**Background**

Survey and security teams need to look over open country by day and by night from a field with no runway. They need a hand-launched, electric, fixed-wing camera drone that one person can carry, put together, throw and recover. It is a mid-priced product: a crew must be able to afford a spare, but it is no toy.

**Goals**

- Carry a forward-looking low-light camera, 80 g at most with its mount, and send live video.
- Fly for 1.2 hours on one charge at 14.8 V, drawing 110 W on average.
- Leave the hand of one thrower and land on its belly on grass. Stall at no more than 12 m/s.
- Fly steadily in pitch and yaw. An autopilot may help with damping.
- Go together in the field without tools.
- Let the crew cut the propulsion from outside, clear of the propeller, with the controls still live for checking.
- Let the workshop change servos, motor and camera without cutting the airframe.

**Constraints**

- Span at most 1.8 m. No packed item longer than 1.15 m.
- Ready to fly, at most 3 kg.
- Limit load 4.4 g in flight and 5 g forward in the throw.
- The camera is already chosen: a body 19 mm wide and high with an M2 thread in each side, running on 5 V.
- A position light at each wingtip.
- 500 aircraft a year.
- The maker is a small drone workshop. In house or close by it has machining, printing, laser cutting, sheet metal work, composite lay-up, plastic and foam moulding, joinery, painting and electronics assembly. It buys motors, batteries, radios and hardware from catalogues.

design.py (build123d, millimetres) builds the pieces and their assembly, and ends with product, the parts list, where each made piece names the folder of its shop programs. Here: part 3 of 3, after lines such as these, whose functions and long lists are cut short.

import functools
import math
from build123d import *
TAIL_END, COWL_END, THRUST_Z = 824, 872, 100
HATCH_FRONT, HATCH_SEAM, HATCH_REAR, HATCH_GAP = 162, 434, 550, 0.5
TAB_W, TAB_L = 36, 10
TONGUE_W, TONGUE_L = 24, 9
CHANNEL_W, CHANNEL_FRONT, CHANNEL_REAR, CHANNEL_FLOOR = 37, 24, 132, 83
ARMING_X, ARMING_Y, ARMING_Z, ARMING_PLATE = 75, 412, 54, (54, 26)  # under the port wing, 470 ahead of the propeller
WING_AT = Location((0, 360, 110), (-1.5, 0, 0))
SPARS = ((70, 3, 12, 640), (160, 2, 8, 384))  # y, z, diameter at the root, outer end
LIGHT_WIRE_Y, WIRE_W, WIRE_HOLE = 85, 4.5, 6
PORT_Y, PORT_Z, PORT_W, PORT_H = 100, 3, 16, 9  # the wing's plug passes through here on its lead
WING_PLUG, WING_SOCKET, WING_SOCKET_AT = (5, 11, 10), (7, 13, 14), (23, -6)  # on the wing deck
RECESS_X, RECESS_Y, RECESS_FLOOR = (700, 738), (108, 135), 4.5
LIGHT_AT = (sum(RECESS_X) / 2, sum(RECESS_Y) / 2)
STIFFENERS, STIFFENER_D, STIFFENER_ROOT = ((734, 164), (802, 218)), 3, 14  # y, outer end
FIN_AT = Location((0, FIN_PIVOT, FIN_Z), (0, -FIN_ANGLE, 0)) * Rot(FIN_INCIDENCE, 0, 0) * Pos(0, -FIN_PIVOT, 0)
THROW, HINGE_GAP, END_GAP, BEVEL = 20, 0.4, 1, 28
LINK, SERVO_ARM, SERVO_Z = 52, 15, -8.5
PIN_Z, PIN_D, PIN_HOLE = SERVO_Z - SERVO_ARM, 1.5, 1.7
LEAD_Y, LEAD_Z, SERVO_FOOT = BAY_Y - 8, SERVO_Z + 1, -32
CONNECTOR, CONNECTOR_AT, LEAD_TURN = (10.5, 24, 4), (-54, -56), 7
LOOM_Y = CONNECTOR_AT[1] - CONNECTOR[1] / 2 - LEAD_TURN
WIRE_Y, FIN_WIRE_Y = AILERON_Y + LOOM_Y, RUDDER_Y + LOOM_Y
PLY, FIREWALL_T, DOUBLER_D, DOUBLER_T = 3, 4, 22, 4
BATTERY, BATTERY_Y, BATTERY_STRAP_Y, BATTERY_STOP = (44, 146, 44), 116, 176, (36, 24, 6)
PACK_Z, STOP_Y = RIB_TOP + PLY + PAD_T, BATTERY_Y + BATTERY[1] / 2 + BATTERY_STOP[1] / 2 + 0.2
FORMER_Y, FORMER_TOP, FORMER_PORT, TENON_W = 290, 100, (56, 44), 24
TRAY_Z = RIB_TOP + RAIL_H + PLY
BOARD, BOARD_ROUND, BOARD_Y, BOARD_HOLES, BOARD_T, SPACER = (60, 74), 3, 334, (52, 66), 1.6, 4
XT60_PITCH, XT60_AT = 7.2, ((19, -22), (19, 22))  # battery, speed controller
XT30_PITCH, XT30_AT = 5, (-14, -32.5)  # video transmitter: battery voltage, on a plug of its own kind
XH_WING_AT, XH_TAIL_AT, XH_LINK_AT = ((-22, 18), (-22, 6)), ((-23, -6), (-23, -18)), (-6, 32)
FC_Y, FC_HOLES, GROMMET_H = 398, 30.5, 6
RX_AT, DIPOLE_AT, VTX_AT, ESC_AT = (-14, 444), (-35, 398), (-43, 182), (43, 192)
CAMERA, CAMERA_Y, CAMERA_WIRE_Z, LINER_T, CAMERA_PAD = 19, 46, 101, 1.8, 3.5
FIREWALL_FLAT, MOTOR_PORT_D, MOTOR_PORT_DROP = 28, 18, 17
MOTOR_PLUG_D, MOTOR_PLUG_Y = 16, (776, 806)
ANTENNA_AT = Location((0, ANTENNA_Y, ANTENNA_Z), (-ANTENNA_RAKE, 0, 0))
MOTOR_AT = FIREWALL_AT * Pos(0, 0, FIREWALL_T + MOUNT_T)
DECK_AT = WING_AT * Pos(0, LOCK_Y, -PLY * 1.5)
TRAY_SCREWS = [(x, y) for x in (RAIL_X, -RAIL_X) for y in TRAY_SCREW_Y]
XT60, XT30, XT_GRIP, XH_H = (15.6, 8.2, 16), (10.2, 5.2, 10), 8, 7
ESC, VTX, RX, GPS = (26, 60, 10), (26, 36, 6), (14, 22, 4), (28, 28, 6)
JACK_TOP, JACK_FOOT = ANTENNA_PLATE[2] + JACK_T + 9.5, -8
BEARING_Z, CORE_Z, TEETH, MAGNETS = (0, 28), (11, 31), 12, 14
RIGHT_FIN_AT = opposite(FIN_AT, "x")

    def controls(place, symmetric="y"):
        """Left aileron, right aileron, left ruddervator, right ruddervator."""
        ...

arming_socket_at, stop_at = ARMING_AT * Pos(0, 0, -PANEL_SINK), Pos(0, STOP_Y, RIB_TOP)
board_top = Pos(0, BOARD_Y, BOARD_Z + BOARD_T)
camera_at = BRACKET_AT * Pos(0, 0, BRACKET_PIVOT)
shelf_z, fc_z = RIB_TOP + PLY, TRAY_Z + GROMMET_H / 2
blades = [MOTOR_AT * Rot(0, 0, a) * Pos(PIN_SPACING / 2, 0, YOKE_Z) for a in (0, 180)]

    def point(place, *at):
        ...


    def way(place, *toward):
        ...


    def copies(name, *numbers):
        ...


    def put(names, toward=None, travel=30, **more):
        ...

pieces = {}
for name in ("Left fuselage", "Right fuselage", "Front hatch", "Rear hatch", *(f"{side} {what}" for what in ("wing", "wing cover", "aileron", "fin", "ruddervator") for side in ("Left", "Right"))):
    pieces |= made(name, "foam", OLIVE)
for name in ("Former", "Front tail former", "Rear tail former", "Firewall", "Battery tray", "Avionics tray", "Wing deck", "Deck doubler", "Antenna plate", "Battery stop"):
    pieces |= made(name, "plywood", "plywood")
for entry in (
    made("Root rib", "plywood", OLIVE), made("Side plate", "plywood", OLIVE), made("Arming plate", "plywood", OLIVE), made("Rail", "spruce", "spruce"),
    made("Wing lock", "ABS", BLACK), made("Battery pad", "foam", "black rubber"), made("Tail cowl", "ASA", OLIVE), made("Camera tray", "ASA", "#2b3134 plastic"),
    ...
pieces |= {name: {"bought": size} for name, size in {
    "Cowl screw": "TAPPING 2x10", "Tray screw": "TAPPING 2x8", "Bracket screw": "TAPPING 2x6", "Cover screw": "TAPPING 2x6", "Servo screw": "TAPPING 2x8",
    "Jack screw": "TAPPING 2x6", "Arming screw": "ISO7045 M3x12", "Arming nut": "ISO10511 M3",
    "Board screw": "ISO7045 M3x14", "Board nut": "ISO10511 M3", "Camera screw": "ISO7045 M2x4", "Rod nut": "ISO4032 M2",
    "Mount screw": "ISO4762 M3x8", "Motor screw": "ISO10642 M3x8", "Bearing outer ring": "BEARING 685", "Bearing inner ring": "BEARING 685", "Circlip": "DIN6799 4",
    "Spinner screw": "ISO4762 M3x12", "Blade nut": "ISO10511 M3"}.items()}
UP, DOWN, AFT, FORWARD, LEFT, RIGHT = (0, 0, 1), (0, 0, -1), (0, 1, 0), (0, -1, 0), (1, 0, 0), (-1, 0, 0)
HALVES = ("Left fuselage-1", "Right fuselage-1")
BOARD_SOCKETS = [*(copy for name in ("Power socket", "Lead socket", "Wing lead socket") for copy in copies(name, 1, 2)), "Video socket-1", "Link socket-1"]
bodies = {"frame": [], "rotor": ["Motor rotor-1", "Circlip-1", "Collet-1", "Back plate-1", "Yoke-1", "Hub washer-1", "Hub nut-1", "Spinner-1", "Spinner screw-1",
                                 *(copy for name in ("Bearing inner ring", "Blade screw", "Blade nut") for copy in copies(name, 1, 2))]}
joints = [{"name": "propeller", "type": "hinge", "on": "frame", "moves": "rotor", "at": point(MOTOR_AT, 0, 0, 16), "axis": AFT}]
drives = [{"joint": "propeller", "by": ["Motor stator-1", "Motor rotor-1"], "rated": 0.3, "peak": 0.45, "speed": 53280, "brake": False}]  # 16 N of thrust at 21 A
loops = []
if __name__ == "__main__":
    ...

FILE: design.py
    joins = [[*HALVES, "glue"], ["Battery pad-1", "Battery tray-1", "glue"], ["Collet-1", "Motor rotor-1", "clamp"],
             ["Camera glass-1", "Camera-1", "glue"],  # the lens holds it as sold
             *([copy, half, "glue"] for half in HALVES for copy in ("Former-1", "Front tail former-1", "Rear tail former-1", "Firewall-1", "Battery tray-1", "Wing deck-1", "Antenna plate-1",
                                                                    "Camera tray-1", "Belly skid-1", "Main sleeve-1", "Rear sleeve-1")),
             *([f"{end} {length}-1", half, "glue"] for end in ("Front", "Rear") for length, half in zip(("strap", "flap"), HALVES)),
             *([copy, "Former-1", "glue"] for copy in ("Battery tray-1", *copies("Rail", 1, 2))), ["Arming plate-1", HALVES[0], "glue"],
             ["Arming plug-1", "Arming socket-1", "press"],  # a push fit by its split pins, which are left off
             ["Deck doubler-3", "Battery tray-1", "glue"], ["Deck nut-3", "Deck doubler-3", "press"],
             ["Battery strap-1", "Battery-1", "tie"], ["Battery strap-1", "Battery tray-1", "tie"],  # closed by hook and loop
             *([copy, half, "rests"] for half in HALVES for copy in ("Front hatch-1", "Rear hatch-1")),
             ["Satellite receiver-1", "Wing deck-1", "glue"],  # this and the next four sit on double-sided foam tape and peel off
             *([copy, "Avionics tray-1", "glue"] for copy in ("Radio receiver-1", "Dipole-1")),
             *([copy, "Battery tray-1", "glue"] for copy in ("Video transmitter-1", "Speed controller-1")),
             *([copy, "Power board-1", "solder"] for copy in BOARD_SOCKETS),
             *([copy, "Firewall-1", "press"] for copy in copies("Firewall nut", 1, 2, 3, 4))]  # T-nuts hold by their prongs and the screw's pull
    for k, side in ((1, "Left"), (2, "Right")):
        half, wing, fin = f"{side} fuselage-1", f"{side} wing-1", f"{side} fin-1"
        joins += [*([f"{name}-{k}", half, "glue"] for name in ("Longeron", "Rail", "Side plate")), [fin, half, "glue"],
                  *([f"{name}-{k}", wing, "glue"] for name in ("Main spar", "Rear spar", "Main outer spar", "Rear outer spar", "Root rib", "Position light")),
                  [f"{side} wing cover-1", wing, "glue"],
                  *([f"{name}-{k}", f"Root rib-{k}", "glue"] for name in ("Wing lock", "Main spar", "Rear spar")),
                  *([copy, f"Side plate-{k}", "glue"] for copy in ("Main sleeve-1", "Rear sleeve-1")), [f"Wing socket-{k}", "Wing deck-1", "glue"],
                  *([f"{end} stiffener-{k}", copy, "glue"] for end in ("Front", "Rear") for copy in (fin, f"{end} tail former-1")),
                  *([f"{spar} outer spar-{k}", f"{spar} spar-{k}", "glue"] for spar in ("Main", "Rear")), [f"{side} wing tape-1", f"{side} wing cover-1", "glue"],
                  [f"Deck doubler-{k}", "Wing deck-1", "glue"], [f"Deck nut-{k}", f"Deck doubler-{k}", "press"], [f"{side} lead tape-1", fin, "glue"],
                  [f"Bearing outer ring-{k}", "Motor stator-1", "press"], [f"Bearing inner ring-{k}", "Motor rotor-1", "press"]]  # the 5 h6 shaft is a light press at most, and the circlip keeps it
        bodies[f"blade {k}"] = [f"Blade-{k}"]
        joints.append({"name": f"fold {k}", "type": "hinge", "on": "rotor", "moves": f"blade {k}", "at": point(blades[k - 1], 0, 0, 0), "axis": way(blades[k - 1], 0, -1, 0),
                       "range": [-2.8, 90], "holds_by": "load"})  # the spin flings it open, the slipstream folds it

    # The arm of 15 and the horn of 23.5 turn the servo's 32.5 degrees into 20 at the surface
    SWING = 32.5
    CONTROLS = (("Left aileron", "Left wing-1", "Aileron tape-1"), ("Right aileron", "Right wing-1", "Aileron tape-2"),
                ("Left ruddervator", "Left fin-1", "Ruddervator tape-1"), ("Right ruddervator", "Right fin-1", "Ruddervator tape-2"))
    frames, control_steps = controls(Location(), "x"), []
    for k, ((surface, host, strip), at) in enumerate(zip(CONTROLS, frames), 1):
        name, axis, out = surface.lower(), way(at, 1, 0, 0), way(at, 1 if k % 2 else -1, 0, 0)
        up, down, aft, forward = way(at, 0, 0, 1), way(at, 0, 0, -1), way(at, 0, 1, 0), way(at, 0, -1, 0)
        horn = strip.replace("tape", "horn")
        clevises, pins, nuts = (copies(what, 2 * k - 1, 2 * k) for what in ("Clevis", "Clevis pin", "Rod nut"))
        bodies |= {name: [f"{surface}-1", horn], f"{name} arm": [f"Servo output-{k}"], f"{name} rod": [f"Pushrod-{k}", *clevises, *pins, *nuts]}
        joints += [{"name": f"{name} servo", "type": "hinge", "on": "frame", "moves": f"{name} arm", "at": point(at, 0, -LINK, SERVO_Z), "axis": axis, "range": [-SWING, SWING]},
                   {"name": f"{name} link", "type": "hinge", "on": f"{name} arm", "moves": f"{name} rod", "at": point(at, 0, -LINK, PIN_Z), "axis": axis},
                   {"name": name, "type": "hinge", "on": "frame", "moves": name, "at": point(at, 0, 0, 0), "axis": axis, "range": [-THROW, THROW], "flexes": strip}]
        loops.append({"between": [f"{name} rod", name], "at": point(at, 0, 0, PIN_Z), "axis": axis})
        drives.append({"joint": f"{name} servo", "by": [f"Servo case-{k}", f"Servo output-{k}"], "rated": 0.07, "peak": 0.22, "speed": 500, "brake": False})
        joins += [[strip, host, "glue"], [strip, f"{surface}-1", "glue"], [horn, f"{surface}-1", "glue"], [f"Servo frame-{k}", host, "glue"],
                  *([pin, clevis, "press"] for pin, clevis in zip(pins, clevises))]  # the pins snap into their clevises
        control_steps.append([
            put(f"Servo frame-{k}", down),
            {"group": name, "steps": [put(f"{surface}-1"), put(horn, way(at, 0, 15, 20), 40)]}, put(f"@{name}", aft, 60), put(strip, up),
            {"group": f"{name} servo", "steps": [put(f"Servo cover-{k}"), put([f"Servo case-{k}", f"Servo output-{k}"], up), put(copies("Servo screw", 2 * k - 1, 2 * k), out)]},
            put(f"@{name} servo", down), put(copies("Cover screw", *range(4 * k - 3, 4 * k + 1)), down),
            {"group": f"{name} rod", "steps": [put(f"Pushrod-{k}"), *(put(copy, end) for pair in (nuts, clevises) for copy, end in zip(pair, (forward, aft)))]},
            put(f"@{name} rod", down), put(pins, out)])  # the clevises are turned on the rod until the surface stands level

    wing_up, wing_down, antenna_up = way(WING_AT, 0, 0, 1), way(WING_AT, 0, 0, -1), way(ANTENNA_AT, 0, 0, 1)
    panels = []

    for k, side, out, fin_at in ((1, "Left", LEFT, FIN_AT), (2, "Right", RIGHT, RIGHT_FIN_AT)):
        fin_down = way(fin_at, 0, 0, -1)
        panels += [{"group": f"{side} fin", "steps": [put(f"{side} fin-1"), put([f"Front stiffener-{k}", f"Rear stiffener-{k}"], fin_down), *control_steps[k + 1]]},
                   put(f"@{side} fin", way(fin_at, *out), 90),
                   put(f"Servo connector-{k + 2}", fin_down), put(f"{side} lead tape-1", fin_down),  # the loom's socket has been hanging out at the fin's root
                   {"group": f"{side} root", "steps": [put(f"Root rib-{k}"), put(f"Wing lock-{k}", out, 80)]},
                   *({"group": f"{spar} spar {k}", "steps": [put(f"{spar} spar-{k}"), put(f"{spar} outer spar-{k}", out, 60)]} for spar in ("Main", "Rear")),
                   {"group": f"{side} wing", "steps": [put(f"{side} wing-1"), put(f"@Main spar {k}", wing_down), put(f"@Rear spar {k}", wing_down), put(f"@{side} root", [-v for v in out], 40),
                                                        put(f"Position light-{k}", wing_up), put(f"{side} wing cover-1", wing_down), *control_steps[k - 1],
                                                        put(f"Servo connector-{k}", wing_down), put(f"{side} wing tape-1", wing_down)]},
                   put(f"@{side} wing", out, 240), put(f"Thumb screw-{k}", wing_up, 70), put(f"Wing plug-{k}", wing_up, 70)]
    order = [
        {"group": "power board", "steps": [put("Power board-1"), put(BOARD_SOCKETS, UP)]},
        {"group": "flight controller", "steps": [put("Flight controller-1"), put(copies("Grommet", 1, 2, 3, 4), UP)]},
        # Unscrewed from its rails, the tray lifts, slides forward and leaves by the front hatch
        {"group": "avionics", "steps": [put("Avionics tray-1"), put(copies("Spacer", 1, 2, 3, 4), UP),
                                        put("@power board", UP), put("@flight controller", UP), put(copies("Board screw", *range(1, 9)), UP), put(copies("Board nut", *range(1, 9)), DOWN),
                                        put(["Radio receiver-1", "Dipole-1"], UP)]},
        # The looms to the wings, the fins, the motor and the antenna are plugged in on the frame, and laid through the tail formers while the body is open
        {"group": "plywood frame", "steps": [put("Battery tray-1"), put("Battery pad-1", UP), put("Deck doubler-3", DOWN), put("Deck nut-3", DOWN), put("Former-1", AFT), put(copies("Rail", 1, 2), AFT),
                                             put("@avionics", UP, 80), put(copies("Tray screw", *range(1, len(TRAY_SCREWS) + 1)), UP), put(["Video transmitter-1", "Speed controller-1"], UP),
                                             put([*copies("Lead plug", 1, 2), *copies("Wing lead plug", 1, 2), "Video plug-1", "Link plug-1", "Power plug-2"], UP)]},
        {"group": "firewall", "steps": [put("Firewall-1"), put(copies("Firewall nut", 1, 2, 3, 4), FORWARD)]},
        {"group": "deck", "steps": [put("Wing deck-1"), put(copies("Deck doubler", 1, 2), wing_down), put(copies("Deck nut", 1, 2), wing_down),
                                    put(["Satellite receiver-1", *copies("Wing socket", 1, 2)], wing_up)]},
        {"group": "antenna mount", "steps": [put("Antenna plate-1"), put("Antenna jack-1", antenna_up), put(copies("Jack screw", 1, 2, 3, 4), antenna_up)]},
        {"group": "arming socket", "steps": [put("Arming plate-1"), put("Arming socket-1", LEFT), put(copies("Arming screw", 1, 2), LEFT), put(copies("Arming nut", 1, 2), RIGHT)]},
        {"group": "right half", "steps": [put(HALVES[1]), put("Longeron-2", LEFT, 100)]},
        {"group": "camera", "steps": [put("Camera bracket-1"), put(["Camera-1", "Camera glass-1"], UP), put("Camera screw-1", LEFT), put("Camera screw-2", RIGHT)]},
        {"group": "motor", "steps": [put(["Motor stator-1", *copies("Motor coil", *range(1, TEETH + 1))]),
                                     put(["Bearing outer ring-2", "Bearing inner ring-2"], AFT),
                                     put("Motor rotor-1", AFT, 50),  # a tube anvil backs the aft inner ring through the empty front seat
                                     put(["Bearing outer ring-1", "Bearing inner ring-1"], FORWARD),  # pressed on both rings at once, with the stator held by its base and the shaft's end backed
                                     put("Circlip-1", RIGHT),
                                     put("Motor mount-1", FORWARD), put(copies("Motor screw", 1, 2, 3, 4), FORWARD)]},
        {"group": "propeller", "steps": [put("Yoke-1"), put(copies("Blade", 1, 2), AFT), put("Blade screw-1", DOWN), put("Blade screw-2", UP), put("Blade nut-1", UP), put("Blade nut-2", DOWN)]},
        put(HALVES[0]), put("Longeron-1", RIGHT, 100), put("@arming socket", LEFT), put(["Front tail former-1", "Rear tail former-1"], RIGHT, 100),
        *(put(f"@{group}", RIGHT, 100) for group in ("plywood frame", "firewall", "deck", "antenna mount", "right half")),
        put(["Main sleeve-1", "Rear sleeve-1"], LEFT, 200), put("Side plate-1", LEFT), put("Side plate-2", RIGHT),
        put("Belly skid-1", DOWN), put("Camera tray-1", UP, 60), put("@camera", UP, 50), put(copies("Bracket screw", 1, 2), UP, 50),
        put("Motor connector-1", AFT, 60), put("@motor", AFT, 40), put(copies("Mount screw", 1, 2, 3, 4), AFT, 70), put("Tail cowl-1", AFT, 80), put(copies("Cowl screw", 1, 2), AFT, 70),
        put(["Antenna-1", "Antenna boot-1", "Antenna head-1"], antenna_up), put(["Main joiner-1", "Rear joiner-1"], LEFT, 420), *panels,
        put("Collet-1", AFT), put("Back plate-1", AFT), put("@propeller", AFT), put("Hub washer-1", AFT), put("Hub nut-1", AFT), put("Spinner-1", AFT), put("Spinner screw-1", AFT),
        put("Battery-1", path=[[0, 96, 0], [0, 0, 32], [0, 30, 0], [0, 0, 110]]), put("Battery strap-1", in_place="threaded"),
        put("Battery stop-1", UP, 120), put("Stop screw-1", UP, 120), put("Power plug-1", UP, 130),
        put("Front hatch-1", path=[[0, TONGUE_L + 2, 1], [0, 0, 60]]),
        put("Rear hatch-1", path=[[0, TONGUE_L + 4, 4], [0, 0, 60]], turn={"at": [0, HATCH_SEAM - TAB_L, 154], "axis": LEFT, "angle": 12}),
        put(["Front strap-1", "Rear strap-1"], in_place="threaded"), put(["Front flap-1", "Rear flap-1"], in_place="threaded"),  # glued into the slots from outside, and lapped on the hatch
        put("Arming plug-1", LEFT)]  # last of all, at the launch point. It is thrown with the blades folded, and the controller starts the motor once it is clear of the hand

    def lead(d, finish, start, leaves, *between):
        """A cable on the frame: where it starts and which way, the points it passes, where it ends and which way."""
        *between, end, arrives = between
        spots = [Vector(p) for p in (start, *between, end)]
        ways = [Vector(leaves), *((b - a).normalized() + (c - b).normalized() for a, b, c in zip(spots, spots[1:], spots[2:])), Vector(arrives)]
        return {"d": d, "finish": finish, "through": [["frame", [round(v, 2) for v in p], [round(v, 4) for v in w.normalized()]] for p, w in zip(spots, ways)]}

    RED, DARK, SIGNAL = "red rubber", "black rubber", "orange rubber"
    xt60 = lambda k, x: point(board_top, XT60_AT[k][0] + x, XT60_AT[k][1], XT60[2] + XT_GRIP)
    xh = lambda at: point(board_top, *at, XH_H + 3)
    fc = lambda x, y: (x, FC_Y + y, fc_z + BOARD_T + 4.4)
    esc = lambda x, y, z: (ESC_AT[0] + x, ESC_AT[1] + y * ESC[1] / 2, shelf_z + z)
    vtx = lambda x: (VTX_AT[0] + x, VTX_AT[1] + VTX[1] / 2, shelf_z + 3)
    port = lambda side, x, z: (side * FORMER_PORT[0] + x, FORMER_Y, FORMER_PORT[1] + z)
    arming = lambda side: point(arming_socket_at, side * XT60_PITCH / 2, 0, 0)
    # Battery, 14.8 V, 50 A: XT60 plug (the main isolator), shunt on the power board, XT60, arming plug, speed controller (60 A), three phase leads and a keyed plug
    #   to the motor (21 A, 30 A at peak torque). With all else the peak is 32 A, two thirds of what the pack and its protection give.
    #   Pulled from outside, the arming plug cuts the propeller's power, and the controls can still be checked. In flight the speed controller brakes the motor.
    # Servo rail, 5 V, 5 A from the power board: a lead with its own 2 A fuse to each servo (0.8 A at stall; driver and potentiometer in the servo),
    #   and behind a 0.25 A fuse a fourth wire in each wing's lead to its position light, whose return shares the ground pole of the wing's plug.
    # Electronics rail, 5 V, 2 A from the power board: the link lead to the flight controller, with the four servo signals and the current and voltage readings;
    #   from there leads to the camera, the radio receiver, the satellite receiver and the speed controller's input.
    cables = [lead(3.5, finish, (6 + x, BATTERY_Y + BATTERY[1] / 2, PACK_Z + 32), AFT, (12 + x, 245, 78), (19 + x, FORMER_Y, 90), xt60(0, x), DOWN)
              for x, finish in ((-XT60_PITCH / 2, RED), (XT60_PITCH / 2, DARK))]
    cables += [lead(3.5, RED, xt60(1, -XT60_PITCH / 2), UP, (22, 380, 84), (40, ARMING_Y, 66), arming(1), LEFT),
               lead(3.5, RED, arming(-1), RIGHT, (50, ARMING_Y - 21, 60), (46, FORMER_Y, 76), (47, 186, 60), esc(4, -0.93, ESC[2]), DOWN),
               lead(3.5, DARK, xt60(1, XT60_PITCH / 2), UP, (31, 338, 84), (41, FORMER_Y, 77), (40, 186, 60), esc(-4, -0.93, ESC[2]), DOWN)]
    for x, (u, v), finish in zip((-7, 0, 7), ((-3.2, 1.8), (0, -3.6), (3.2, 1.8)), (RED, "yellow rubber", DARK)):
        z = THRUST_Z - MOTOR_PORT_DROP + v
        cables += [lead(3, finish, esc(x, 1, 5), AFT, port(1, u, v), (52 + u, 400, 38 + v), (42 + u, 555, 43 + v), (34 + u, 620, 118 + v),  # the bow lets the plug come out at the tail
                        (12 + u, 685, 62 + v), (u, STIFFENERS[0][0], 76 + v), (u, MOTOR_PLUG_Y[0], z), AFT),
                   lead(3, finish, (u, MOTOR_PLUG_Y[1], z), AFT, point(MOTOR_AT, u, 13.5 - v / 2, 0), AFT)]
    for k, s in ((0, 1), (1, -1)):
        on_wing, on_fin = lambda x, y, z: point(WING_AT, s * x, y, z), lambda x, y, z: point((FIN_AT, RIGHT_FIN_AT)[k], s * x, y, z)
        on_deck = lambda y, z: point(DECK_AT, s * WING_SOCKET_AT[0], WING_SOCKET_AT[1] + y, PLY + z)
        in_pocket = lambda j, x, y: point(frames[j], s * (CONNECTOR_AT[0] + x), y, LEAD_Z)
        socket_y, plug_y, plug_top = CONNECTOR_AT[1] - CONNECTOR[1] / 2, CONNECTOR_AT[1] + CONNECTOR[1] / 2, WING_SOCKET[2] / 2 + WING_PLUG[2]
        to_socket = lambda j: (in_pocket(j, -LEAD_TURN, LOOM_Y), in_pocket(j, 0, socket_y), way(frames[j], 0, 1, 0))
        to_deck = (((-14, 372, 72), (14, 462, 72)), ((-22, 358, 78), (-22, 462, 74)))[k]
        cables += [*(lead(1.1, finish, xh((XH_WING_AT[k][0] + u, XH_WING_AT[k][1])), UP, *((x + u / 2, y, z) for x, y, z in to_deck), on_deck(u, -WING_SOCKET[2] / 2), wing_up)
                     for u, finish in ((-3.75, DARK), (-1.25, RED), (1.25, SIGNAL), (3.75, RED))),  # ground, servo supply, signal, light
                   lead(2.2, SIGNAL, on_deck(2, plug_top), wing_up, on_wing(35, 120, 28), on_wing(56, 106, 11), on_wing(78, PORT_Y + 2, PORT_Z), on_wing(100, PORT_Y + 1, PORT_Z - 1),
                        on_wing(128, WIRE_Y, 0.5), on_wing(160, WIRE_Y, 0.5), on_wing(485, WIRE_Y, 0.5), on_wing(515, WIRE_Y, 0.5), *to_socket(k)),
                   *(lead(1.1, finish, on_deck(-2 + u, plug_top), wing_up, on_wing(34, 116 + u, 28), on_wing(55, 102 + u, 11), on_wing(78, PORT_Y - 2 + u, PORT_Z),
                          on_wing(100, PORT_Y - 4 + u, PORT_Z - 1), on_wing(126, LIGHT_WIRE_Y + 0.5 + u, 0.5), on_wing(160, LIGHT_WIRE_Y + u, 0.5), on_wing(660, LIGHT_WIRE_Y + u, 0.5),
                          on_wing(690, LIGHT_WIRE_Y + 0.5 + u, 0), on_wing(708 - u, 100 + u, -1), on_wing(LIGHT_AT[0] - 2.5 - u, LIGHT_AT[1] - 4.5, -1),
                          on_wing(LIGHT_AT[0] - u, LIGHT_AT[1], RECESS_FLOOR), wing_up) for u, finish in ((-0.7, RED), (0.7, DARK))),
                   *(lead(2.2, SIGNAL, in_pocket(j, 0, plug_y), way(frames[j], 0, 1, 0), in_pocket(j, LEAD_TURN, plug_y + LEAD_TURN), in_pocket(j, 2 * LEAD_TURN, plug_y),
                          in_pocket(j, 2 * LEAD_TURN, LEAD_Y + LEAD_TURN), point(frames[j], s * SERVO_FOOT, LEAD_Y, LEAD_Z), way(frames[j], s, 0, 0)) for j in (k, k + 2)),
                   lead(2.2, SIGNAL, xh(XH_TAIL_AT[k]), UP, (-36 - 2 * k, 346 - 10 * k, 70), (-58 - 4 * k, 400, 60), (-40 - 4 * k, 560, 76), (s * 4 - 12, 690, 110), (s * 5, STIFFENERS[0][0] - 2, 112),
                        (s * 16, FIN_WIRE_Y - 3, 108), on_fin(42, FIN_WIRE_Y, -0.5), *to_socket(k + 2))]
    cables += [
        lead(2.8, "white rubber", xh(XH_LINK_AT), UP, (-3, FC_Y - 23, 60), fc(0, -15.5), DOWN),
        lead(2, DARK, point(camera_at, 0, 10, 0), AFT, (0, CHANNEL_REAR - 4, CAMERA_WIRE_Z), (0, CHANNEL_REAR + 10, CAMERA_WIRE_Z), (-44, 200, 84), (-52, FORMER_Y - 30, 52), port(-1, 0, 4),
             (-44, FC_Y - 38, 49), (-25, FC_Y - 15, 55), fc(-15.5, -5), DOWN),
        *(lead(1.1, finish, fc(-6 + x, 15.5), UP, (-9 + x, FC_Y + 24, 53), (RX_AT[0] + x, RX_AT[1] - 8, TRAY_Z + RX[2]), DOWN) for x, finish in ((-1.3, DARK), (0, RED), (1.3, SIGNAL))),
        lead(1.2, DARK, (RX_AT[0] - RX[0] / 2, RX_AT[1] - 4, TRAY_Z + 2.25), RIGHT, (DIPOLE_AT[0] + 2, RX_AT[1] - 16, TRAY_Z + 2.25), (DIPOLE_AT[0], DIPOLE_AT[1] + 6, TRAY_Z + 2.25), FORWARD),
        lead(2, DARK, fc(-15.5, 5), UP, (-12, 428, 84), (-4, 460, 108), point(DECK_AT, 0, -GPS[1] / 2, PLY + 3.5), AFT),
        lead(2, "white rubber", fc(15.5, 0), UP, (26, FC_Y - 12, 56), (42, 340, 48), port(1, -6, -1), esc(-11, 1, 5), FORWARD),
        lead(2, "yellow rubber", fc(-15.5, 0), UP, (-26, FC_Y - 9, 61), (-38, FC_Y - 40, 54), port(-1, 4, -2), vtx(0), FORWARD),
        lead(2, RED, point(board_top, *XT30_AT, XT30[2] + XT_GRIP), UP, (-20, FORMER_Y - 2, 70), (-33, 245, 48), vtx(7), FORWARD),
        lead(2.5, "#b98a5a rubber", vtx(-7), AFT, port(-1, -3, -3), (-54, 400, 36), (-38, 560, 42), (-20, 660, 70), (-1, 704, 98), point(ANTENNA_AT, 0, 0, JACK_FOOT), antenna_up)]

    def stick(roll, pitch, yaw):
        full = SWING - 0.5
        return {"left aileron servo": full * roll, "right aileron servo": -full * roll, "left ruddervator servo": full * (pitch + yaw), "right ruddervator servo": full * (pitch - yaw)}

    product = {
        "name": "Fixed-wing camera drone", "yearly": 500, "balances": True,
        "edge": [0, 1, 700],
        "pieces": pieces, "bodies": bodies, "joins": joins, "joints": joints, "loops": loops, "drives": drives, "cables": cables, "order": order,
        "tools": [{"on": "Camera-1", "at": point(camera_at, 0, -20, 0), "payload_kg": 0.08}],
        "show": [{"move": {"propeller": 720} | stick(1, 0, 0), "seconds": 1, "steady": True},  # roll
                 {"move": {"propeller": 1440} | stick(-1, 0, 0), "seconds": 1, "steady": True},
                 {"move": {"propeller": 2160} | stick(0, 1, 0), "seconds": 1, "steady": True},  # pitch
                 {"move": {"propeller": 2880} | stick(0, -1, 0), "seconds": 1, "steady": True},
                 {"move": {"propeller": 3600} | stick(0, 0, 1), "seconds": 1, "steady": True},  # yaw
                 {"move": {"propeller": 3960, "fold 1": 85, "fold 2": 85} | stick(0, 0, 0), "seconds": 1.2}],  # the motor brakes and the blades fold for landing
        "spec": {"grams": 2390, "size": [1600, 911, None], "volts": 14.8, "watts": 110, "run_hours": 1.2,
                 "loads": [*({"on": f"{side} wing-1", "newtons": 52, "way": UP, "at": point(WING_AT, s * 400, SPARS[0][0], 14)} for side, s in (("Left", 1), ("Right", -1))),  # the limit load, 4.4 g
                           {"on": "Battery stop-1", "newtons": 30, "way": AFT},  # the pack in a throw at 5 g
                           {"on": "Motor mount-1", "newtons": 16, "way": FORWARD}]},  # full thrust
    }
